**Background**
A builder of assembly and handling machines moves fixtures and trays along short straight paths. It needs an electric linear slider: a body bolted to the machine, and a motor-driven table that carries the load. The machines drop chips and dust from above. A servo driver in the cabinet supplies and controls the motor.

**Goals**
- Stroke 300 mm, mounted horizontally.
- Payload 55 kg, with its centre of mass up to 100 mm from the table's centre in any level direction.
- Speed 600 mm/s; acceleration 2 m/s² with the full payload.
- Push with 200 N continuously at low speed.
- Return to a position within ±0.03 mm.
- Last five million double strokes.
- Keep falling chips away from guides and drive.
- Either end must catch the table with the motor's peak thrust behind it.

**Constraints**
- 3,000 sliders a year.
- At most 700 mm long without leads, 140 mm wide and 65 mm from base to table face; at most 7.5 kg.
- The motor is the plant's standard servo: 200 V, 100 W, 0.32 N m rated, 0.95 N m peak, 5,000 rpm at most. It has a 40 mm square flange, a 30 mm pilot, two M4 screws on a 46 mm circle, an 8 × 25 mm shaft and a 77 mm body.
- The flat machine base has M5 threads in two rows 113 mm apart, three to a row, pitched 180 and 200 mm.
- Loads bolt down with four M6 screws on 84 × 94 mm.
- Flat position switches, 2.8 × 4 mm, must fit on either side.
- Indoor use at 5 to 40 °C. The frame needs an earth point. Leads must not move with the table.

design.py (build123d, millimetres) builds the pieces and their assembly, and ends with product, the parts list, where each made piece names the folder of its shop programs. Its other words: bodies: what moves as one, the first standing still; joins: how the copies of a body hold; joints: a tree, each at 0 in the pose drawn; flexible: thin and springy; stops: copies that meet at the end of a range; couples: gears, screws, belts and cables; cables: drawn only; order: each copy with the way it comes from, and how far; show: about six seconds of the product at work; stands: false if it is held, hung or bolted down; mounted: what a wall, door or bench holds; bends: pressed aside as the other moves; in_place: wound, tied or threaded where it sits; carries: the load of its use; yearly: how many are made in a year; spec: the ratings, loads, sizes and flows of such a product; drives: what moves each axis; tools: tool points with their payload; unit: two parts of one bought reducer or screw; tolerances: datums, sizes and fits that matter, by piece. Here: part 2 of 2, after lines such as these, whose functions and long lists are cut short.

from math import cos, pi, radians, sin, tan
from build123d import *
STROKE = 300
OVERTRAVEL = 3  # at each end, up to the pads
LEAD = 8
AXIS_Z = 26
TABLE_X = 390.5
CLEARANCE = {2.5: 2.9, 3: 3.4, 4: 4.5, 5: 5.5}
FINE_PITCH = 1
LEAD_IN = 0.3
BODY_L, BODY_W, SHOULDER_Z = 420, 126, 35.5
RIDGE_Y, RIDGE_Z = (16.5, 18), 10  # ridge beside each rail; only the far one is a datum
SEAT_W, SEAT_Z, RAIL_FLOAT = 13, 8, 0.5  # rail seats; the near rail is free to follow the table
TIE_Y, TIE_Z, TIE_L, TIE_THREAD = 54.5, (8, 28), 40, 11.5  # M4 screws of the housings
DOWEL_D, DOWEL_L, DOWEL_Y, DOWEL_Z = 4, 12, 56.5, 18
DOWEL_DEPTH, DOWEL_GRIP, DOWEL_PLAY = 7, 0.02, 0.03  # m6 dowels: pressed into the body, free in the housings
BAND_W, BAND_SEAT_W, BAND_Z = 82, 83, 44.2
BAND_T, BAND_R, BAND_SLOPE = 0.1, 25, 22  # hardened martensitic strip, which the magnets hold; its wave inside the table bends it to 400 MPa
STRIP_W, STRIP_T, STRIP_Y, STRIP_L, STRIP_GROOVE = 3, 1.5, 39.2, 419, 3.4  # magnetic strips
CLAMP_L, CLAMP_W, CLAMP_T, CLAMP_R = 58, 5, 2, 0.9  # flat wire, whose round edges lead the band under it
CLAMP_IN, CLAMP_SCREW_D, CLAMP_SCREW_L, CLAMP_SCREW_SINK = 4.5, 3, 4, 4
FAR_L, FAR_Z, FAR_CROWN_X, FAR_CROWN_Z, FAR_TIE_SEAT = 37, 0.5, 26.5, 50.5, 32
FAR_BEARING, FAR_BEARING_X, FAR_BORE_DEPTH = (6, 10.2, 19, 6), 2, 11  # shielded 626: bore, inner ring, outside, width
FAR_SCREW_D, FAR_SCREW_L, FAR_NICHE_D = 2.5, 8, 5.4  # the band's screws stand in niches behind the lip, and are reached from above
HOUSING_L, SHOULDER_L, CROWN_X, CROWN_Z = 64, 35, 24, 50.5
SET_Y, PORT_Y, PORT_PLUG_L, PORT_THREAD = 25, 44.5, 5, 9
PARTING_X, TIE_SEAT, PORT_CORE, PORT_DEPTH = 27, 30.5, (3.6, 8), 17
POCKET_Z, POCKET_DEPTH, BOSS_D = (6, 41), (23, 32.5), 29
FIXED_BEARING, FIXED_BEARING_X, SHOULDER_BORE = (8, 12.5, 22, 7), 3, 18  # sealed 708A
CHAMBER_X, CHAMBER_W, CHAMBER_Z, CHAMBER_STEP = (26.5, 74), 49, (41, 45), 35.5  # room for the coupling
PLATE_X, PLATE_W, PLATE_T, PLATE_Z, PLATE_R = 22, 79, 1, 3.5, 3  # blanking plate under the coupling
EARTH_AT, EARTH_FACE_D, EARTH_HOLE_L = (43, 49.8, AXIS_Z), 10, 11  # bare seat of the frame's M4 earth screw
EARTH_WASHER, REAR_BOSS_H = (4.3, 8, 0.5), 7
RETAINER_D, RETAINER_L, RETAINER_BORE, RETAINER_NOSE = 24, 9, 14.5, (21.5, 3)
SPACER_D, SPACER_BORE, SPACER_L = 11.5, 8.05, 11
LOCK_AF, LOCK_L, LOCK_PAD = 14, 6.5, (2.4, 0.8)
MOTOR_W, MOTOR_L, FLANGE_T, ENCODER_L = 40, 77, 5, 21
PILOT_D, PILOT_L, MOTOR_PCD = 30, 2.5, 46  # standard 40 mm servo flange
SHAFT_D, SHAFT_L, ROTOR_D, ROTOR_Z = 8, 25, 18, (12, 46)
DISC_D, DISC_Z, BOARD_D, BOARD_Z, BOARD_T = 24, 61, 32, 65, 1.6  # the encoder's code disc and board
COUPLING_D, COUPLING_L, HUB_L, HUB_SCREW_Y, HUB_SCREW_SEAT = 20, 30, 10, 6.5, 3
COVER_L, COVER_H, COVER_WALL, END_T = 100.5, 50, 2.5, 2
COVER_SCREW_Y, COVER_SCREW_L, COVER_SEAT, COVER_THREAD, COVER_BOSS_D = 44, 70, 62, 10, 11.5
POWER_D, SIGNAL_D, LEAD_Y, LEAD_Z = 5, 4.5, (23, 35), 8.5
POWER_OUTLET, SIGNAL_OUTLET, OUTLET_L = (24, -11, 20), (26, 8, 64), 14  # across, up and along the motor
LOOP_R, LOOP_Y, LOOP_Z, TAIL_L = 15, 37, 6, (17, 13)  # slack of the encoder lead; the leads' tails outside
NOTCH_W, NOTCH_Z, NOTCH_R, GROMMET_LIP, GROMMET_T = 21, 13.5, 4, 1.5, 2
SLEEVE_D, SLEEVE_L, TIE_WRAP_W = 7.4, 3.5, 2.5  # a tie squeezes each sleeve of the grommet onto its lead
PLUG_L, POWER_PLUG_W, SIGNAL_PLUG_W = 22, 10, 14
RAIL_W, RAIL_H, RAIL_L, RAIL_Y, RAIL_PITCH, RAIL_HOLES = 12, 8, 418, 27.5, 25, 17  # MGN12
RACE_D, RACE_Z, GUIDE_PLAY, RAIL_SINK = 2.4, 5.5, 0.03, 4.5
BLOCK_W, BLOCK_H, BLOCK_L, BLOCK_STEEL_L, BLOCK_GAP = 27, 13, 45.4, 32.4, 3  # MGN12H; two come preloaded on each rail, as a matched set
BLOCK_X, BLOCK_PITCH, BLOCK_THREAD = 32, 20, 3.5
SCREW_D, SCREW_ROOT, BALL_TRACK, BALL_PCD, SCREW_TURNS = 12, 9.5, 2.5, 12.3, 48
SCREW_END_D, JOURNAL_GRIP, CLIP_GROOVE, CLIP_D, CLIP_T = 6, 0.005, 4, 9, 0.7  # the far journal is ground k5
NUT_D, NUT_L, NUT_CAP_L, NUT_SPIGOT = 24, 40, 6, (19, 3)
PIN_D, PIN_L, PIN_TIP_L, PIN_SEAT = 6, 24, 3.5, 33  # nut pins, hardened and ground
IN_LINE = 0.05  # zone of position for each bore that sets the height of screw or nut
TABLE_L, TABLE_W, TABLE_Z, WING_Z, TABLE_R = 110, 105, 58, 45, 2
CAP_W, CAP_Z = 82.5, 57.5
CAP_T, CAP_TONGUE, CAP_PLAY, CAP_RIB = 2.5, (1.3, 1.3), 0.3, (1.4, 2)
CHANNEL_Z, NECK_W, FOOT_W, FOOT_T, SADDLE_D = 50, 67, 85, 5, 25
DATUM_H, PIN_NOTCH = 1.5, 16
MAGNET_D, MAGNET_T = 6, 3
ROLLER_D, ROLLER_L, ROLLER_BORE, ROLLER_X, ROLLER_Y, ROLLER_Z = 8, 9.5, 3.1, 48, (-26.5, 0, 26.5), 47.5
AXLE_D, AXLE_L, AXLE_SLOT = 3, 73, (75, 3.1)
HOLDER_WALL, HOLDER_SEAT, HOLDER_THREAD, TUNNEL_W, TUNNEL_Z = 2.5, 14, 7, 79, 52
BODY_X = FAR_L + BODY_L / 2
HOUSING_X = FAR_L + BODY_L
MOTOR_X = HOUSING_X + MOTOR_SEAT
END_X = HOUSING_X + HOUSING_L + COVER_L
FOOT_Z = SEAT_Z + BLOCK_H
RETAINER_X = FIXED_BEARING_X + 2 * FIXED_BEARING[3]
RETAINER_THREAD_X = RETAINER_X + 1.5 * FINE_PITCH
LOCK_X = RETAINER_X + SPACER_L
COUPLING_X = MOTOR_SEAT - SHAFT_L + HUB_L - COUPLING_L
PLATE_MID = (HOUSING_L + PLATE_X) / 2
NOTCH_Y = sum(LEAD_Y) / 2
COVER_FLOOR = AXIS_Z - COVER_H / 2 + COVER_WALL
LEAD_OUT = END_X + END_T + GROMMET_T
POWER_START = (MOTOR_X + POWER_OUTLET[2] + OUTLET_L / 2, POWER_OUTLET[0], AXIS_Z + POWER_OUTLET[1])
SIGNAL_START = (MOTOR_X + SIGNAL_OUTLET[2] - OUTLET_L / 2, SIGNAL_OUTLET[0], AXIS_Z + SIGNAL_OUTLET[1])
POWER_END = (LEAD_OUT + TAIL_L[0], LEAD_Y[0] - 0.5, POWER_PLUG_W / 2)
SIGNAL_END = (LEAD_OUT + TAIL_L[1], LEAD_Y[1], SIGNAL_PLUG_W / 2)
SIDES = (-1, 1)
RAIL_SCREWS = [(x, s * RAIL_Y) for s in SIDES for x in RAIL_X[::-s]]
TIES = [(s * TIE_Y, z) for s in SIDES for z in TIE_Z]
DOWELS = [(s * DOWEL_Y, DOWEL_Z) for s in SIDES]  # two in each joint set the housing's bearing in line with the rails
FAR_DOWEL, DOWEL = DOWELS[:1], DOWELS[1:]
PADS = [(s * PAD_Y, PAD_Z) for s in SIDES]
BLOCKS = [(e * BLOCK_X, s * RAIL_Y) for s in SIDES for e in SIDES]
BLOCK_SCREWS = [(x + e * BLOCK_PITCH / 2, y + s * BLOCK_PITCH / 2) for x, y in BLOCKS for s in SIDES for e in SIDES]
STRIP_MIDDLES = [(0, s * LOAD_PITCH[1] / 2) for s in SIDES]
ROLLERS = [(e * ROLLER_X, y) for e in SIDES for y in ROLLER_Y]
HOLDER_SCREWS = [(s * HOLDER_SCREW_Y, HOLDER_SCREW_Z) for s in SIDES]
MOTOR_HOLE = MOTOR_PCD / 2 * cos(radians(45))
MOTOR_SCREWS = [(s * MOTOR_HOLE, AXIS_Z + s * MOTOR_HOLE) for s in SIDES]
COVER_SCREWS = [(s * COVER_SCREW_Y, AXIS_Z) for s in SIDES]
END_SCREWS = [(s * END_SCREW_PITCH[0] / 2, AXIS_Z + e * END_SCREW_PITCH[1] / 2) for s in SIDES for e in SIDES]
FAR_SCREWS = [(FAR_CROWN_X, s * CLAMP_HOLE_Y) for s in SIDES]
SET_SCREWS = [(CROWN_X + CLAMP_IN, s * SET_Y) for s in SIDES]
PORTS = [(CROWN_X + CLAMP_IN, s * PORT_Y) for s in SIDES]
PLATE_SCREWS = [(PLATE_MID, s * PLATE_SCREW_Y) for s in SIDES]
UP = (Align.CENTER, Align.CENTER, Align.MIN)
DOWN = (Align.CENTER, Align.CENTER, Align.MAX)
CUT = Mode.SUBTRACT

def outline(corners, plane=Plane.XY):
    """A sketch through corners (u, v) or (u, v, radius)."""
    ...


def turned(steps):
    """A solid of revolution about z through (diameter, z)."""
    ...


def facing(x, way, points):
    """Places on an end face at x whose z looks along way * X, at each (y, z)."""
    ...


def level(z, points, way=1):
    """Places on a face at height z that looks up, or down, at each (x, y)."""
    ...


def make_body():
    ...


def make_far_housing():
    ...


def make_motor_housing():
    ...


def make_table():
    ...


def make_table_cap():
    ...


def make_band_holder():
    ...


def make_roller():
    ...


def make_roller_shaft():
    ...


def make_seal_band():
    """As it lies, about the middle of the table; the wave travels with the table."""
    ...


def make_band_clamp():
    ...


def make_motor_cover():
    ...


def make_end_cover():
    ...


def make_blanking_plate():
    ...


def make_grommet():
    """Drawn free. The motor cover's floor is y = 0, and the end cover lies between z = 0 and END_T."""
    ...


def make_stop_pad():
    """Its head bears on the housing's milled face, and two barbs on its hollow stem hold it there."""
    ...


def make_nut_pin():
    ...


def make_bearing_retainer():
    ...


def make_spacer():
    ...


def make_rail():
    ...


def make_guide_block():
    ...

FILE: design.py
def make_ball_screw():
    """Along z from the motor housing's joint face."""
    far = -BODY_L - FAR_BEARING_X
    groove, journal, fixed = far - FAR_BEARING[3], FAR_BEARING[0] + JOURNAL_GRIP, FIXED_BEARING[0]
    start, end = -(BODY_L + SCREW_TURNS * LEAD) / 2, -(BODY_L - SCREW_TURNS * LEAD) / 2
    neck, tip = COUPLING_X - 0.5, COUPLING_X + HUB_L
    with BuildPart() as track:
        with BuildLine():
            Helix(LEAD, LEAD, BALL_PCD / 2)
        with BuildSketch(Plane.XZ), Locations((BALL_PCD / 2, 0)):
            Circle(BALL_TRACK / 2)
        sweep(is_frenet=True)
    with BuildPart() as turn:
        Cylinder(SCREW_D / 2, LEAD, align=UP, rotation=(0, 0, 90))
        for s in SIDES:
            with Locations((0, 0, s * LEAD / 2)):
                add(track.part, mode=CUT)
    with BuildPart() as screw:
        with Locations(*[(0, 0, start + k * LEAD) for k in range(SCREW_TURNS)]):
            add(turn.part)
        add([turned([(0, groove - 3), (journal - 1, groove - 3), (journal, groove - 2.5), (journal, groove - CLIP_T - 0.05), (CLIP_GROOVE, groove - CLIP_T - 0.05),
                     (CLIP_GROOVE, groove), (journal, groove), (journal, far), (SCREW_ROOT, far), (SCREW_ROOT, start), (0, start)]),
             turned([(0, end), (SCREW_ROOT, end), (SCREW_ROOT, end + LEAD), (SPACER_D, end + LEAD + 1), (SPACER_D, FIXED_BEARING_X), (fixed, FIXED_BEARING_X),
                     (fixed, neck - 0.6), (fixed - 1.2, neck), (SCREW_END_D, neck), (SCREW_END_D, tip - 0.5), (SCREW_END_D - 1, tip), (0, tip)])])
    return screw.part


def make_ball_nut():
    with BuildPart() as nut:
        Cylinder(NUT_D / 2, NUT_L - 2 * NUT_CAP_L)
        chamfer(nut.edges().filter_by(GeomType.CIRCLE), LEAD_IN)
        Hole(SCREW_D / 2 + 0.05)
        with Locations(*[(0, 0, e * (NUT_L / 2 - NUT_CAP_L)) for e in SIDES]):
            Hole(NUT_SPIGOT[0] / 2, NUT_SPIGOT[1])
        with Locations(*[Location((0, s * PIN_SEAT, 0), (90, 0, 0)) for s in SIDES]):
            Hole(PIN_D / 2, PIN_L + 0.5)
    return nut.part


def make_return_cap():
    with BuildPart() as cap:
        Cylinder(NUT_D / 2 - LEAD_IN, NUT_CAP_L, align=UP)
        chamfer(cap.edges().sort_by(Axis.Z)[-1], 1)
        Cylinder(NUT_SPIGOT[0] / 2, NUT_SPIGOT[1], align=DOWN)
        Hole(SCREW_D / 2 + 0.2)
    return cap.part


def make_ring(bore, outside, width):
    with BuildPart() as ring:
        Cylinder(outside / 2, width, align=UP)
        Hole(bore / 2)
    return ring.part


def make_inner_ring(bearing):
    bore, shoulder, _, width = bearing
    return make_ring(bore, shoulder, width)


def make_outer_ring(bearing):
    _, shoulder, outside, width = bearing
    with BuildPart() as ring:
        Cylinder(outside / 2, width, align=UP)
        chamfer(ring.edges().filter_by(GeomType.CIRCLE), LEAD_IN)
        Hole(shoulder / 2 + 0.05)
    return ring.part


def make_clip():
    with BuildPart() as clip:
        with BuildSketch():
            Circle(CLIP_D / 2)
            Circle(CLIP_GROOVE / 2, mode=CUT)
            Rectangle(CLIP_D, 0.8 * CLIP_GROOVE, align=(Align.MIN, Align.CENTER), mode=CUT)
        extrude(amount=CLIP_T)
    return clip.part


def make_lock_nut():
    with BuildPart() as nut:
        with BuildSketch():
            RegularPolygon(LOCK_AF / 2, 6, major_radius=False, rotation=30)
            Circle(FIXED_BEARING[0] / 2, mode=CUT)
        extrude(amount=LOCK_L)
        with Locations(*facing(0, 1, [(0, LOCK_L / 2)])):
            Cylinder(3 / 2, LOCK_AF, align=UP, mode=CUT)
    return nut.part


def jaws(angles):
    """The jaws of the coupling, seen along its axis."""
    with BuildSketch() as sketch:
        for angle in angles:
            Polygon((0, 0), *[(COUPLING_D * cos(radians(angle + s * 25)), COUPLING_D * sin(radians(angle + s * 25))) for s in SIDES], align=None)
        Circle(COUPLING_D / 2, mode=Mode.INTERSECT)
        Circle(SHAFT_D / 2 + 1, mode=CUT)
    return sketch.sketch


def make_coupling_hub(bore):
    with BuildPart() as hub:
        Cylinder(COUPLING_D / 2, HUB_L, align=UP)
        Hole(bore / 2)
        chamfer(hub.faces().sort_by(Axis.Z)[0].edges(), LEAD_IN)
        extrude(Plane.XY.offset(HUB_L) * jaws((45, 225)), COUPLING_L - 2 * HUB_L - 1)
        # The slit, and the clamp screw across it
        Box(1, COUPLING_D, HUB_L, align=(Align.CENTER, Align.MIN, Align.MIN), mode=CUT)
        with Locations(*facing(HUB_SCREW_SEAT, 1, [(HUB_SCREW_Y, HUB_L / 2)])):
            Hole(2.5 / 2)
            Hole(CLEARANCE[2.5] / 2, HUB_SCREW_SEAT)
            Cylinder(5 / 2, COUPLING_D, align=UP, mode=CUT)
    return hub.part


def make_spider():
    with BuildPart() as spider:
        Cylinder(COUPLING_D / 2 - 0.2, COUPLING_L - 2 * HUB_L, align=UP)
        extrude(jaws((45, 135, 225, 315)), COUPLING_L, mode=CUT)
    return spider.part


def motor_section():
    with BuildSketch() as section:
        Rectangle(MOTOR_W, MOTOR_W)
        chamfer(section.vertices(), 3)
        with Locations(*[(s * MOTOR_W / 2, s * MOTOR_W / 2) for s in SIDES]):
            RectangleRounded(15.5, 15.5, 4, mode=CUT)
    return section.sketch


def make_motor_stator():
    """The flange face is z = 0, and the body lies along +z."""
    with BuildPart() as stator:
        with BuildSketch():
            RectangleRounded(MOTOR_W, MOTOR_W, 2)
        extrude(amount=FLANGE_T)
        with Locations(*[(s * MOTOR_HOLE, s * MOTOR_HOLE) for s in SIDES]):
            Hole(CLEARANCE[4] / 2)
        extrude(motor_section(), MOTOR_L - ENCODER_L)
        Cylinder((PILOT_D - 0.02) / 2, PILOT_L, align=DOWN)
        chamfer(stator.faces().sort_by(Axis.Z)[0].edges(), LEAD_IN)
        with Locations(POWER_OUTLET):
            Box(9, 10, OUTLET_L)
        Hole(SHAFT_D / 2 + 0.03)
        with Locations((0, 0, ROTOR_Z[0] - 0.1)):
            Cylinder(ROTOR_D / 2 + 0.4, ROTOR_Z[1] - ROTOR_Z[0] + 0.2, align=UP, mode=CUT)
    return stator.part


def make_motor_rotor():
    """Shaft, magnets and the encoder's code disc."""
    return turned([(0, -SHAFT_L), (SHAFT_D - 1, -SHAFT_L), (SHAFT_D, 0.5 - SHAFT_L), (SHAFT_D, ROTOR_Z[0]), (ROTOR_D, ROTOR_Z[0]), (ROTOR_D, ROTOR_Z[1]),
                   (SHAFT_D, ROTOR_Z[1]), (SHAFT_D, DISC_Z), (DISC_D, DISC_Z), (DISC_D, DISC_Z + 1), (0, DISC_Z + 1)])


def make_encoder_cover():
    front = MOTOR_L - ENCODER_L
    with BuildPart() as cover:
        extrude(Plane.XY.offset(front) * motor_section(), ENCODER_L)
        with Locations((SIGNAL_OUTLET[0] - 1, *SIGNAL_OUTLET[1:])):
            Box(11, 8, OUTLET_L)
        with Locations(*level(front, [(0, 0)], -1)):
            CounterBoreHole(BOARD_D / 2 - 2, BOARD_D / 2, BOARD_Z + BOARD_T - front, ENCODER_L - 2)
    return cover.part


def make_encoder_board():
    """With its read head below and its chip above."""
    with BuildPart() as board:
        Cylinder(BOARD_D / 2, BOARD_T, align=UP)
        with Locations((DISC_D / 2 - 2.5, 0)):
            Box(5, 6, 2.2, align=DOWN)
        Box(10, 10, 3, align=UP)
    return board.part


def make_plug(width, ways):
    """A latched, keyed plug of ways x ways contacts; the lead enters at x = 0."""
    with BuildPart() as plug:
        with BuildSketch(Plane.YZ) as section:
            Rectangle(width, width)
            chamfer(section.vertices().group_by(Axis.Y)[-1].sort_by(Axis.X)[0], 1.5)
        extrude(amount=PLUG_L)
        extrude(outline([(4, width / 2), (14, width / 2), (10, width / 2 + 1.5), (4, width / 2 + 1.5)], Plane.XZ), 1.5, both=True)
        with Locations(Plane.YZ.offset(PLUG_L)), GridLocations(4.14, 4.14, ways, ways):
            Hole(3 / 2, 9)
    return plug.part


def make_cable_tie():
    with BuildPart() as tie:
        Cylinder(SLEEVE_D / 2 + 1, TIE_WRAP_W, align=DOWN)
        with Locations((0, SLEEVE_D / 2 + 2)):
            Box(4, 3.5, TIE_WRAP_W, align=DOWN)
        Hole(SLEEVE_D / 2 - 0.1)
    return tie.part


def make_magnetic_strip():
    with BuildPart() as strip:
        Box(STRIP_L, STRIP_W, STRIP_T, align=UP)
    return strip.part


def make_slug(d, length, edge):
    with BuildPart() as slug:
        Cylinder(d / 2, length, align=UP)
        chamfer(slug.edges().filter_by(GeomType.CIRCLE), edge)
    return slug.part


def make_screw(d, length, head, key, socket):
    """head: (diameter, z) from the bearing face up; key: the socket across flats."""
    top = head[-1][1]
    with BuildPart() as screw:
        add(turned([(0, -length), (0.76 * d, -length), (d, 0.12 * d - length), *head, (0, top)]))
        with BuildSketch(Plane.XY.offset(top)):
            RegularPolygon(key / 2, 6, major_radius=False)
        extrude(amount=-socket, mode=CUT)
    return screw.part


def make_cap_screw(d, length):
    head, key = {2.5: (4.5, 2), 3: (5.5, 2.5), 4: (7, 3)}[d]
    return make_screw(d, length, [(d, 0), (head, 0), (head, 0.9 * d), (0.9 * head, d)], key, 0.55 * d)


def make_set_screw(d, length):
    return make_screw(d, length, [(d, 0)], d / 2, 0.39 * d)


def make_button_screw(d, length):
    dome = [(1, 0), (1.9, 0), (1.9, 0.083), (1.73, 0.22), (1.33, 0.42), (0.83, 0.55)]
    return make_screw(d, length, [(across * d, up * d) for across, up in dome], {2.5: 1.5, 3: 2, 4: 2.5}[d], d / 3)


def make_pan_screw(length):
    with BuildPart() as screw:
        add(turned([(0, -length), (2.3, -length), (3, 0.36 - length), (3, 0), (5.6, 0), (5.6, 2.4), (0, 2.4)]))
        fillet(screw.faces().sort_by(Axis.Z)[-1].edges(), 1.3)
        with Locations((0, 0, 2.4)), PolarLocations(0, 2, angular_range=180):
            Box(2.8, 0.7, 1.4, align=DOWN, mode=CUT)
    return screw.part


def on_axis(x, way=1):
    return facing(x, way, [(0, AXIS_Z)])[0]


def upright(x, y, z):
    """The piece's z along the travel, its x across, its y up."""
    return Location((x, y, z), (0, 90, 90))


if __name__ == "__main__":
    body, table, housing = Location((BODY_X, 0, 0)), Location((TABLE_X, 0, 0)), Location((HOUSING_X, 0, 0))
    far, motor = Location((FAR_L, 0, 0), (0, 0, 180)), upright(MOTOR_X, 0, AXIS_Z)
    table_ends = [Location((TABLE_X + e * TABLE_L / 2, 0, 0), (0, 0, 90 - 90 * e)) for e in SIDES]
    hubs = [on_axis(HOUSING_X + COUPLING_X), on_axis(HOUSING_X + COUPLING_X + COUPLING_L) * Rot(180, 0, 0)]
    lock_nut, earth = on_axis(HOUSING_X + LOCK_X), housing * Location(EARTH_AT, (-90, 0, 0))
    fixed_bearings = [on_axis(HOUSING_X + FIXED_BEARING_X + k * FIXED_BEARING[3]) for k in range(2)]
    rail, block, strip, holder, clamp = make_rail(), make_guide_block(), make_magnetic_strip(), make_band_holder(), make_band_clamp()
    roller, roller_shaft, nut_pin, pad = make_roller(), make_roller_shaft(), make_nut_pin(), make_stop_pad()
    dowel, magnet = make_slug(DOWEL_D, DOWEL_L, 0.4), make_slug(MAGNET_D, MAGNET_T, 0.2)
    inner_ring, outer_ring = make_inner_ring(FIXED_BEARING), make_outer_ring(FIXED_BEARING)
    rail_screw, block_screw, holder_screw = make_cap_screw(3, 10), make_cap_screw(3, 8), make_cap_screw(3, 20)
    housing_screw, motor_screw, hub_screw = make_cap_screw(4, TIE_L), make_cap_screw(4, 12), make_cap_screw(2.5, 8)
    band_screw, far_screw, port_plug = make_set_screw(CLAMP_SCREW_D, CLAMP_SCREW_L), make_button_screw(FAR_SCREW_D, FAR_SCREW_L), make_set_screw(5, PORT_PLUG_L)
    cover_screw, end_screw, plate_screw = make_cap_screw(4, COVER_SCREW_L), make_pan_screw(8), make_button_screw(3, 6)
    assembly = Compound(children=[
        body * make_body(),  # Body-1
        *[body * Location((0, s * STRIP_Y, BAND_Z - STRIP_T)) * strip for s in SIDES],  # Magnetic strip
        *[body * Location((0, s * RAIL_Y, SEAT_Z)) * rail for s in SIDES],  # Rail
        *[body * place * rail_screw for place in level(SEAT_Z + RAIL_H - RAIL_SINK, RAIL_SCREWS)],  # Rail screw
        far * make_far_housing(),  # Far housing-1
        housing * make_motor_housing(),  # Motor housing-1
        *[end * place * dowel for end in (far, housing) for place in facing(-DOWEL_DEPTH, 1, DOWELS)],  # Dowel
        *[end * place * housing_screw for end, x in ((far, FAR_TIE_SEAT), (housing, TIE_SEAT)) for place in facing(x, 1, TIES)],  # Housing screw
        *[end * place * pad for end in (far, housing) for place in facing(0, -1, PADS)],  # Stop pad
        table * make_table(),  # Table-1
        *[table * place * block for place in level(SEAT_Z, BLOCKS)],  # Guide block
        *[table * place * block_screw for place in level(FOOT_Z + FOOT_T, BLOCK_SCREWS)],  # Block screw
        *[table * place * magnet for place in level(WING_Z, STRIP_MIDDLES)],  # Sensor magnet
        *[table * Location((e * ROLLER_X, 0, ROLLER_Z), (90, 0, 0)) * roller_shaft for e in SIDES],  # Roller shaft
        *[table * Location((x, y, ROLLER_Z), (90, 0, 0)) * roller for x, y in ROLLERS],  # Roller
        table * make_seal_band(),  # Seal band-1
        table * Location((0, 0, CAP_Z - CAP_T)) * make_table_cap(),  # Table cap-1
        *[end * holder for end in table_ends],  # Band holder
        *[end * place * holder_screw for end in table_ends for place in facing(HOLDER_SEAT, 1, HOLDER_SCREWS)],  # Holder screw
        far * Location((FAR_CROWN_X, 0, BAND_Z + BAND_T)) * clamp,  # Band clamp-1
        housing * Location((CROWN_X + CLAMP_IN, 0, BAND_Z + BAND_T)) * clamp,  # Band clamp-2
        *[far * place * far_screw for place in level(BAND_Z + BAND_T + CLAMP_T, FAR_SCREWS)],  # Far band screw
        *[housing * place * band_screw for place in level(BAND_Z + BAND_T + CLAMP_T + CLAMP_SCREW_L, SET_SCREWS)],  # Band screw
        *[housing * place * port_plug for place in level(CROWN_Z, PORTS)],  # Port plug
        earth * make_ring(*EARTH_WASHER),  # Earth washer-1
        earth * Location((0, 0, EARTH_WASHER[2])) * make_button_screw(4, 8),  # Earth screw-1
        on_axis(HOUSING_X) * make_ball_screw(),  # Ball screw-1
        on_axis(TABLE_X) * make_ball_nut(),  # Ball nut-1
        *[on_axis(TABLE_X + e * (NUT_L / 2 - NUT_CAP_L), e) * make_return_cap() for e in SIDES],  # Ball return cap
        *[table * Location((0, s * PIN_SEAT, AXIS_Z), (-90 * s, 0, 0)) * nut_pin for s in SIDES],  # Nut pin
        *[place * inner_ring for place in fixed_bearings],  # Fixed bearing inner ring
        *[place * outer_ring for place in fixed_bearings],  # Fixed bearing outer ring
        on_axis(HOUSING_X + RETAINER_X) * make_bearing_retainer(),  # Bearing retainer-1
        on_axis(HOUSING_X + RETAINER_X) * make_spacer(),  # Spacer-1
        lock_nut * make_lock_nut(),  # Lock nut-1
        lock_nut * Location((FIXED_BEARING[0] / 2, 0, LOCK_L / 2), (0, 90, 0)) * make_slug(*LOCK_PAD, 0.1),  # Brass pad-1
        lock_nut * Location((FIXED_BEARING[0] / 2 + LOCK_PAD[1] + 3, 0, LOCK_L / 2), (0, 90, 0)) * make_set_screw(3, 3),  # Lock screw-1
        far * on_axis(FAR_BEARING_X) * make_inner_ring(FAR_BEARING),  # Far bearing inner ring-1
        far * on_axis(FAR_BEARING_X) * make_outer_ring(FAR_BEARING),  # Far bearing outer ring-1
        far * upright(FAR_BEARING_X + FAR_BEARING[3], 0, AXIS_Z) * make_clip(),  # Bearing clip-1
        hubs[0] * make_coupling_hub(SCREW_END_D),  # Screw hub-1
        hubs[0] * Location((0, 0, HUB_L)) * make_spider(),  # Coupling spider-1
        hubs[1] * make_coupling_hub(SHAFT_D),  # Motor hub-1
        *[hub * Location((HUB_SCREW_SEAT, HUB_SCREW_Y, HUB_L / 2), (0, 90, 0)) * hub_screw for hub in hubs],  # Hub screw
        motor * make_motor_stator(),  # Motor stator-1
        motor * make_motor_rotor(),  # Motor rotor-1
        motor * make_encoder_cover(),  # Encoder cover-1
        motor * Location((0, 0, BOARD_Z)) * make_encoder_board(),  # Encoder board-1
        *[place * motor_screw for place in facing(MOTOR_X + FLANGE_T, 1, MOTOR_SCREWS)],  # Motor screw
        housing * Location((PLATE_MID, 0, PLATE_Z - PLATE_T)) * make_blanking_plate(),  # Blanking plate-1
        *[housing * place * plate_screw for place in level(PLATE_Z - PLATE_T, PLATE_SCREWS, -1)],  # Plate screw
        housing * Location((HOUSING_L, 0, 0)) * make_motor_cover(),  # Motor cover-1
        upright(END_X, 0, 0) * make_end_cover(),  # End cover-1
        *[housing * place * cover_screw for place in facing(HOUSING_L + COVER_SEAT, 1, COVER_SCREWS)],  # Cover screw
        *[place * end_screw for place in facing(END_X + END_T, 1, END_SCREWS)],  # End screw
        upright(END_X, NOTCH_Y, COVER_FLOOR) * make_grommet(),  # Grommet-1
        *[upright(END_X - GROMMET_T, y, LEAD_Z) * make_cable_tie() for y in LEAD_Y],  # Cable tie
        Location(POWER_END) * make_plug(POWER_PLUG_W, 2),  # Power plug-1
        Location(SIGNAL_END) * make_plug(SIGNAL_PLUG_W, 3),  # Encoder plug-1
    ])


def copies(name, count, first=1):
    return [f"{name}-{k}" for k in range(first, first + count)]


def thread(d, pitch, start, end, male=False):
    return {"male": male, "d": d, "pitch": pitch, "from": start, "to": end}


def step(names, way, travel):
    return {"put": [names] if isinstance(names, str) else names, "from": way, "travel": travel}


def in_line(d, at):
    return {"at": at, "d": d, "size": "H7", "position": IN_LINE, "ra": 0.8}


ABOVE, BELOW, MOTOR_END, FAR_END, NEAR_SIDE, FAR_SIDE = [0, 0, 1], [0, 0, -1], [1, 0, 0], [-1, 0, 0], [0, -1, 0], [0, 1, 0]
ANODISED, PAINT, RESIN = "#d6d6d8 anodised aluminium", "#8a8a8c paint", "#d2d2d4 plastic"
MOTOR = "AC servo motor 200 V 100 W, 40 mm flange, 0.32 N m, with 17-bit incremental encoder"
BALL_SCREW = "ball screw 12 x 8, rolled C7, cylindrical nut with graded balls; ends and pin holes machined to order"
COUPLING = "jaw coupling 20 x 30, clamp hubs 6 and 8, 5 N m"
ANGULAR = "sealed angular contact ball bearing 708A-2RZ 8x22x7, greased for life, matched face to face"
TRAVEL = [BODY_X - TABLE_X + s * (STROKE / 2 + OVERTRAVEL) for s in SIDES]
THRUST, PEAK_THRUST = 200, 595  # 2 pi x 0.8 x 0.32 N m (0.95 peak) / lead
HUB_THREAD = [thread(2.5, 0.45, [-0.5, HUB_SCREW_Y, HUB_L / 2], [-7, HUB_SCREW_Y, HUB_L / 2])]
MOTOR_PARTS = ["Motor stator-1", "Motor rotor-1", "Encoder cover-1", "Encoder board-1"]
CARRIAGE = ["Table-1", "Ball nut-1", *copies("Ball return cap", 2), *copies("Nut pin", 2), *copies("Guide block", 4), *copies("Block screw", 16), *copies("Sensor magnet", 2)]


def rail_screws(side):
    """The steps that fasten one rail: first where it lies open, then with the carriage run aside."""
    row = {name: abs(BODY_X + x - TABLE_X) < (TABLE_L + RAIL_PITCH) / 2 for name, (x, y) in zip(copies("Rail screw", len(RAIL_SCREWS)), RAIL_SCREWS) if y * side > 0}
    return [step([name for name in row if not row[name]], ABOVE, 50),
            {**step([name for name in row if row[name]], ABOVE, 50), "aside": {name: [-STROKE / 2, 0, 0] for name in CARRIAGE}}]


product = {
    "name": "Electric ball-screw slider, size 40, 300 mm stroke",
    "yearly": 3000,
    "pieces": {
        "Body": {"folder": "body", "material": "aluminium 6063-T6", "finish": ANODISED},
        "Far housing": {"folder": "far_housing", "material": "aluminium A380", "finish": PAINT},
        "Motor housing": {"folder": "motor_housing", "material": "aluminium A380", "finish": PAINT,
                          "threads": [thread(RETAINER_D, FINE_PITCH, [CHAMBER_X[0] + 1, 0, AXIS_Z], [RETAINER_THREAD_X, 0, AXIS_Z])]},
        "Table": {"folder": "table", "material": "aluminium 6063-T6", "finish": ANODISED},
        "Table cap": {"folder": "table_cap", "material": "acetal (POM)", "finish": RESIN},
        "Band holder": {"folder": "band_holder", "material": "acetal (POM)", "finish": RESIN},
        "Roller": {"folder": "roller", "material": "acetal (POM)", "finish": "white plastic"},
        "Roller shaft": {"folder": "roller_shaft", "material": "stainless steel 303", "finish": "stainless steel"},
        "Seal band": {"folder": "seal_band", "material": "stainless steel 420", "finish": "#dadadc stainless steel", "flexible": True},
        "Band clamp": {"folder": "band_clamp", "material": "stainless steel 304", "finish": "stainless steel"},
        "Motor cover": {"folder": "motor_cover", "material": "aluminium 6063-T6", "finish": ANODISED},
        "End cover": {"folder": "end_cover", "material": "aluminium 5052-H32", "finish": ANODISED},
        "Blanking plate": {"folder": "blanking_plate", "material": "aluminium 5052-H32", "finish": ANODISED},
        "Grommet": {"folder": "grommet", "material": "rubber NBR", "finish": "black rubber"},
        "Stop pad": {"folder": "stop_pad", "material": "TPU", "finish": "#c9a24a rubber"},
        "Nut pin": {"folder": "nut_pin", "material": "steel C45", "finish": "blackened steel"},
        "Bearing retainer": {"folder": "bearing_retainer", "material": "steel C45", "finish": "blackened steel",
                             "threads": [thread(RETAINER_D, FINE_PITCH, [0, 0, RETAINER_L], [0, 0, RETAINER_NOSE[1]], True)]},
        "Spacer": {"folder": "spacer", "material": "steel C45", "finish": "blackened steel"},
        "Rail": {"bought": f"linear guide rail MGN12, {RAIL_L} long", "material": "steel", "finish": "steel", "grams": 272},
        "Guide block": {"bought": "linear guide ball block MGN12H, light preload", "material": "steel", "finish": "steel", "grams": 54,
                        "threads": [thread(3, 0.5, [e * BLOCK_PITCH / 2, s * BLOCK_PITCH / 2, BLOCK_H], [e * BLOCK_PITCH / 2, s * BLOCK_PITCH / 2, BLOCK_H - BLOCK_THREAD])
                                    for e in SIDES for s in SIDES]},
        "Ball screw": {"bought": BALL_SCREW, "material": "steel", "finish": "steel", "grams": 360,
                       "threads": [thread(8, FINE_PITCH, [0, 0, LOCK_X - 2], [0, 0, COUPLING_X - 0.5], True)]},
        "Ball nut": {"bought": BALL_SCREW, "material": "steel", "finish": "steel", "grams": 80},
        "Ball return cap": {"bought": BALL_SCREW, "material": "acetal (POM)", "finish": "black plastic", "grams": 3},
        "Fixed bearing inner ring": {"bought": ANGULAR, "material": "steel", "finish": "steel", "grams": 4},
        "Fixed bearing outer ring": {"bought": ANGULAR, "material": "steel", "finish": "steel", "grams": 8},
        "Far bearing inner ring": {"bought": "BEARING 626"},
        "Far bearing outer ring": {"bought": "BEARING 626"},
        "Bearing clip": {"bought": "DIN6799 4"},
        "Lock nut": {"bought": "bearing lock nut M8x1, 14 across flats, for a set screw", "material": "steel", "finish": "blackened steel", "grams": 6,
                     "threads": [thread(8, FINE_PITCH, [0, 0, 0], [0, 0, LOCK_L]), thread(3, 0.5, [LOCK_AF / 2, 0, LOCK_L / 2], [4, 0, LOCK_L / 2])]},
        "Brass pad": {"bought": "brass set piece 2.4 x 0.8 for the lock nut", "material": "brass", "finish": "brass", "grams": 0.03},
        "Lock screw": {"bought": "ISO4026 M3x3"},
        "Screw hub": {"bought": COUPLING, "material": "aluminium", "finish": "aluminium", "grams": 8, "threads": HUB_THREAD},
        "Motor hub": {"bought": COUPLING, "material": "aluminium", "finish": "aluminium", "grams": 8, "threads": HUB_THREAD},
        "Coupling spider": {"bought": COUPLING, "material": "TPU", "finish": "#c0281e plastic", "grams": 2},
        "Motor stator": {"bought": MOTOR, "material": "steel", "finish": "#303034 paint", "grams": 370},
        "Motor rotor": {"bought": MOTOR, "material": "steel", "finish": "steel", "grams": 90},
        "Encoder cover": {"bought": MOTOR, "material": "PBT-GF30", "finish": "black plastic", "grams": 34},
        "Encoder board": {"bought": MOTOR, "material": "FR4", "finish": "green plastic", "grams": 6},
        "Power plug": {"bought": "keyed plug, 4 poles, 300 V 7 A", "material": "PA6", "finish": "white plastic", "grams": 3},
        "Encoder plug": {"bought": "keyed plug, 9 poles, 300 V 4 A", "material": "PA6", "finish": "white plastic", "grams": 5},
        "Cable tie": {"bought": "cable tie 2.5 x 100", "material": "PA6", "finish": "white plastic", "grams": 0.1},
        "Magnetic strip": {"bought": f"self-adhesive magnet strip 3 x 1.5, {STRIP_L} long", "material": "ferrite", "finish": "#3a3330 plastic", "grams": 7},
        "Sensor magnet": {"bought": "MAGNET 6x3"},
        "Dowel": {"bought": "ISO2338 4x12"},
        "Rail screw": {"bought": "ISO4762 M3x10"},
        "Block screw": {"bought": "ISO4762 M3x8"},
        "Holder screw": {"bought": "ISO4762 M3x20"},
        "Housing screw": {"bought": "ISO4762 M4x40"},
        "Motor screw": {"bought": "ISO4762 M4x12"},
        "Hub screw": {"bought": "ISO4762 M2.5x8"},
        "Band screw": {"bought": "ISO4026 M3x4"},
        "Far band screw": {"bought": "ISO7380 M2.5x8", "finish": "stainless steel"},
        "Port plug": {"bought": "ISO4026 M5x5"},
        "Plate screw": {"bought": "ISO7380 M3x6"},
        "Earth screw": {"bought": "ISO7380 M4x8"},
        "Earth washer": {"bought": "serrated lock washer DIN 6798 A 4.3", "material": "steel", "finish": "zinc steel", "grams": 0.15},
        "Cover screw": {"bought": "ISO4762 M4x70"},
        "End screw": {"bought": "ISO7045 M3x8"},
    },
    "bodies": {
        "frame": ["Body-1"],
        "table": [*CARRIAGE, "Table cap-1", *copies("Roller shaft", 2), *copies("Band holder", 2), *copies("Holder screw", 4)],
        "far rollers": copies("Roller", 3),
        "rear rollers": copies("Roller", 3, 4),
        "screw": ["Ball screw-1", *copies("Fixed bearing inner ring", 2), "Spacer-1", "Lock nut-1", "Brass pad-1", "Lock screw-1", "Far bearing inner ring-1",
                  "Bearing clip-1", "Screw hub-1", "Coupling spider-1", "Motor hub-1", *copies("Hub screw", 2), "Motor rotor-1"],
    },
    "joins": [
        *[[strip, "Body-1", "glue"] for strip in copies("Magnetic strip", 2)],
        *[[strip, "Seal band-1", "magnet"] for strip in copies("Magnetic strip", 2)],
        *[[dowel, "Body-1", "press"] for dowel in copies("Dowel", 4)],
        *[[pin, "Table-1", "press"] for pin in copies("Nut pin", 2)],
        *[[pad, "Far housing-1", "press"] for pad in copies("Stop pad", 2)],
        *[[pad, "Motor housing-1", "press"] for pad in copies("Stop pad", 2, 3)],
        *[[magnet, "Table-1", "glue"] for magnet in copies("Sensor magnet", 2)],
        *[[tie, "Grommet-1", "tie"] for tie in copies("Cable tie", 2)],
        *[[cap, "Ball nut-1", "press"] for cap in copies("Ball return cap", 2)],  # they come fixed in the nut
        ["Far bearing inner ring-1", "Ball screw-1", "press"],
        ["Screw hub-1", "Ball screw-1", "clamp"],
        ["Motor hub-1", "Motor rotor-1", "clamp"],
        # Glue here is removable threadlocker, on threads that reverse under load or have little preload
        *[[screw, "Table-1", "glue"] for screw in copies("Holder screw", 4)],
        *[[screw, "Motor housing-1", "glue"] for screw in ["Bearing retainer-1", *copies("Band screw", 2), *copies("Port plug", 2)]],
    ],
    "joints": [
        {"name": "travel", "type": "slide", "on": "frame", "moves": "table", "at": [TABLE_X, 0, AXIS_Z], "axis": [1, 0, 0], "range": TRAVEL},
        {"name": "screw", "type": "hinge", "on": "frame", "moves": "screw", "at": [HOUSING_X + FIXED_BEARING_X + FIXED_BEARING[3], 0, AXIS_Z], "axis": [1, 0, 0]},
        *[{"name": name, "type": "hinge", "on": "table", "moves": name, "at": [TABLE_X + e * ROLLER_X, 0, ROLLER_Z], "axis": [0, 1, 0]}
          for e, name in zip(SIDES, ("far rollers", "rear rollers"))],
    ],

    "stops": [{"joint": "travel", "at": TRAVEL[0], "between": ["Table-1", "Stop pad-1"]}, {"joint": "travel", "at": TRAVEL[1], "between": ["Table-1", "Stop pad-3"]}],
    "couples": [{"follows": "screw", "drive": "travel", "ratio": -360 / LEAD, "between": ["Ball screw-1", "Ball nut-1"], "unit": True},
                # The band stands still and the rollers ride under it, so their tops turn against the travel
                *[{"follows": name, "drive": "travel", "ratio": -360 / (pi * ROLLER_D), "between": [roller, "Seal band-1"], "friction": True}
                  for name, roller in (("far rollers", "Roller-2"), ("rear rollers", "Roller-5"))]],
    "drives": [{"joint": "travel", "by": ["Motor stator-1", "Motor rotor-1"], "rated": THRUST, "peak": PEAK_THRUST, "speed": 600, "brake": False}],
    "tools": [{"on": "Table-1", "at": [TABLE_X, 0, TABLE_Z], "payload_kg": 55}],
    "bends": [["Seal band-1", other] for other in ("Table-1", *copies("Roller shaft", 2), *copies("Roller", 6), *copies("Band holder", 2))],
    # Rails, both from the servo driver in the user's cabinet (200 to 230 V AC, 24 V DC control):
    #   motor: three phases of 200 V, 1 A rated and 3 A peak, and earth; power plug, lead of 4 x 0.5 mm2, stator and its frame
    #   encoder: 5 V, 0.15 A, and serial position; encoder plug, shielded lead of 3 pairs, encoder board
    #   earth: the power lead's fourth core to the motor's frame, and the user's own wire to the earth screw; joint faces and screw seats are bare
    # The cabinet has the breaker, the overload trip and the stop button, which opens the driver's main contactor.
    # This version has no brake, and its switch grooves are empty. The table closes on both housings: the user's guard covers its travel.
    "cables": [
        {"d": POWER_D, "finish": "black rubber", "through": [
            ["frame", POWER_START, MOTOR_END],
            *[["frame", [x, LEAD_Y[0], LEAD_Z], MOTOR_END] for x in (END_X - GROMMET_T - SLEEVE_L, LEAD_OUT)],
            ["frame", POWER_END, MOTOR_END]]},
        {"d": SIGNAL_D, "finish": "black rubber", "through": [
            ["frame", SIGNAL_START, FAR_END],
            ["frame", [SIGNAL_START[0] - LOOP_R, (SIGNAL_START[1] + LOOP_Y) / 2, (SIGNAL_START[2] + LOOP_Z) / 2],
             [0, LOOP_Y - SIGNAL_START[1], LOOP_Z - SIGNAL_START[2]]],
            ["frame", [SIGNAL_START[0], LOOP_Y, LOOP_Z], MOTOR_END],
            *[["frame", [x, LEAD_Y[1], LEAD_Z], MOTOR_END] for x in (END_X - GROMMET_T - SLEEVE_L, LEAD_OUT)],
            ["frame", SIGNAL_END, MOTOR_END]]},
    ],
    "order": [
        {"put": ["Body-1"]},
        step(copies("Magnetic strip", 2), ABOVE, 10),
        step(copies("Dowel", 2), FAR_END, 15), step(copies("Dowel", 2, 3), MOTOR_END, 15),
        # The blocks stay on their rails from here on
        {"group": "near guide", "steps": [{"put": ["Rail-1"]}, step("Guide block-1", MOTOR_END, 125), step("Guide block-2", MOTOR_END, 60)]},
        {"group": "far guide", "steps": [{"put": ["Rail-2"]}, step("Guide block-3", MOTOR_END, 125), step("Guide block-4", MOTOR_END, 60)]},
        {"group": "carriage", "steps": [
            {"put": ["Table-1"]},
            step(copies("Sensor magnet", 2), BELOW, 35),
            step(["Ball screw-1", "Ball nut-1", *copies("Ball return cap", 2)], BELOW, 30),
            step("Nut pin-1", NEAR_SIDE, 50), step("Nut pin-2", FAR_SIDE, 50),  # a gauge pin through the other bore holds the nut for the first
            step("@near guide", BELOW, 20), step("@far guide", BELOW, 20), step(copies("Block screw", 16), ABOVE, 45)]},
        step("@carriage", MOTOR_END, 450),
        # The far rail is screwed down against its ridge; the near one finds its place from the table, screw by screw
        *rail_screws(1), *rail_screws(-1),
        {"group": "first roller set", "steps": [{"put": ["Roller shaft-1"]}, *[step(roller, FAR_SIDE, AXLE_L) for roller in copies("Roller", 3)]]},
        {"group": "second roller set", "steps": [{"put": ["Roller shaft-2"]}, *[step(roller, FAR_SIDE, AXLE_L) for roller in copies("Roller", 3, 4)]]},
        step("@first roller set", ABOVE, 20), step("@second roller set", ABOVE, 20),
        step("Seal band-1", ABOVE, 20), step("Table cap-1", FAR_END, 115),
        step("Band holder-1", FAR_END, 20), step("Band holder-2", MOTOR_END, 65),
        step(copies("Holder screw", 2), FAR_END, 30), step(copies("Holder screw", 2, 3), MOTOR_END, 70),
        {"group": "fixed end", "steps": [
            {"put": ["Motor housing-1"]},
            *[step([f"Fixed bearing inner ring-{k}", f"Fixed bearing outer ring-{k}"], MOTOR_END, 85) for k in (1, 2)],
            step("Bearing retainer-1", MOTOR_END, 70), step(copies("Stop pad", 2, 3), FAR_END, 12),
            step(copies("Port plug", 2), ABOVE, 10)]},
        step("@fixed end", MOTOR_END, 55), step(copies("Housing screw", 4, 5), MOTOR_END, 95),
        step("Spacer-1", MOTOR_END, 70), step("Lock nut-1", MOTOR_END, 60), step("Brass pad-1", BELOW, 30), step("Lock screw-1", BELOW, 30),
        step(["Far bearing inner ring-1", "Far bearing outer ring-1"], FAR_END, 35), step("Bearing clip-1", FAR_SIDE, 70),
        {"group": "far end", "steps": [{"put": ["Far housing-1"]}, step(copies("Stop pad", 2), MOTOR_END, 12)]},
        step("@far end", FAR_END, 45), step(copies("Housing screw", 4), FAR_END, 50),
        # Each clamp is laid on the band and pushed into its slot; the table is run to settle the band before the set screws are tightened
        {"put": ["Band clamp-1"], "path": [[CLAMP_W, 0, 0], [0, 0, 20]]}, step(copies("Far band screw", 2), ABOVE, 20),
        {"put": ["Band clamp-2"], "path": [[-CLAMP_IN - CLAMP_W, 0, 0], [0, 0, 20]]}, step(copies("Band screw", 2), ABOVE, 15),
        step("Earth washer-1", FAR_SIDE, 20), step("Earth screw-1", FAR_SIDE, 25),
        {"group": "drive", "steps": [
            {"put": MOTOR_PARTS}, step(["Screw hub-1", "Coupling spider-1", "Motor hub-1"], FAR_END, 15), step("Hub screw-2", BELOW, 30)]},
        # The hub screws come in the coupling, and are only tightened at their steps
        step("@drive", MOTOR_END, 50), step(copies("Motor screw", 2), MOTOR_END, 90), step("Hub screw-1", BELOW, 35),
        step("Blanking plate-1", BELOW, 10), step(copies("Plate screw", 2), BELOW, 15),
        step("Motor cover-1", MOTOR_END, 105), step(copies("Cover screw", 2), MOTOR_END, 115),
        {"group": "end", "steps": [{"put": ["End cover-1"]}, step("Grommet-1", BELOW, 20), {"put": copies("Cable tie", 2), "in_place": "tied"}]},
        step("@end", MOTOR_END, 15), step(copies("End screw", 4), MOTOR_END, 15),
        step(["Power plug-1", "Encoder plug-1"], MOTOR_END, 10),  # they come on the motor's leads, and pass through the cover with them
    ],
    "show": [{"move": {"travel": TRAVEL[0] + OVERTRAVEL}, "seconds": 2},
             *[{"move": {"travel": TRAVEL[0] + OVERTRAVEL + k * STROKE / 3}, "seconds": 1.2} for k in (1, 2, 3)],
             {"move": {"travel": 0}, "seconds": 0.4}],
    # The nut floats sideways only, so its pins and both bearings are held to one height over the rail seats
    "tolerances": {
        "Table": {"general": "ISO 2768-mK", "datums": [[BLOCK_X, RAIL_Y, FOOT_Z], [BLOCK_X, RAIL_Y + BLOCK_W / 2, FOOT_Z - DATUM_H / 2]],
                  "features": [in_line(PIN_D, [0, s * RAIL_Y, AXIS_Z]) for s in SIDES]},
        "Body": {"general": "ISO 2768-mK", "datums": [[RAIL_PITCH / 2, RAIL_Y, SEAT_Z], [0, RAIL_Y - RAIL_W / 2, (SEAT_Z + RIDGE_Z) / 2]],
                 "features": [in_line(DOWEL_D - DOWEL_GRIP, [e * (BODY_L - DOWEL_DEPTH) / 2, y, z]) for e in SIDES for y, z in DOWELS]},
        "Motor housing": {"datums": [[0, 0, POCKET_Z[0] - 1], [DOWEL_DEPTH / 2, *DOWEL[0]], [DOWEL_DEPTH / 2, -DOWEL_Y, DOWEL_Z - (DOWEL_D + DOWEL_PLAY) / 2]],
                          "features": [in_line(FIXED_BEARING[2], [FIXED_BEARING_X + FIXED_BEARING[3], 0, AXIS_Z])]},
    },
    "carries": [{"on": ["Table-1"], "newtons": 540}],
    "stands": False,
    "mounted": ["Body-1"],
    "spec": {"grams": 6400, "size": [None, BODY_W, TABLE_Z], "volts": 200, "watts": 100,
             "mates": [["Table-1", "M6"], ["Motor housing-1", "PCD 46"]],
             "loads": [{"joint": "travel", "newtons": PEAK_THRUST}]},
}
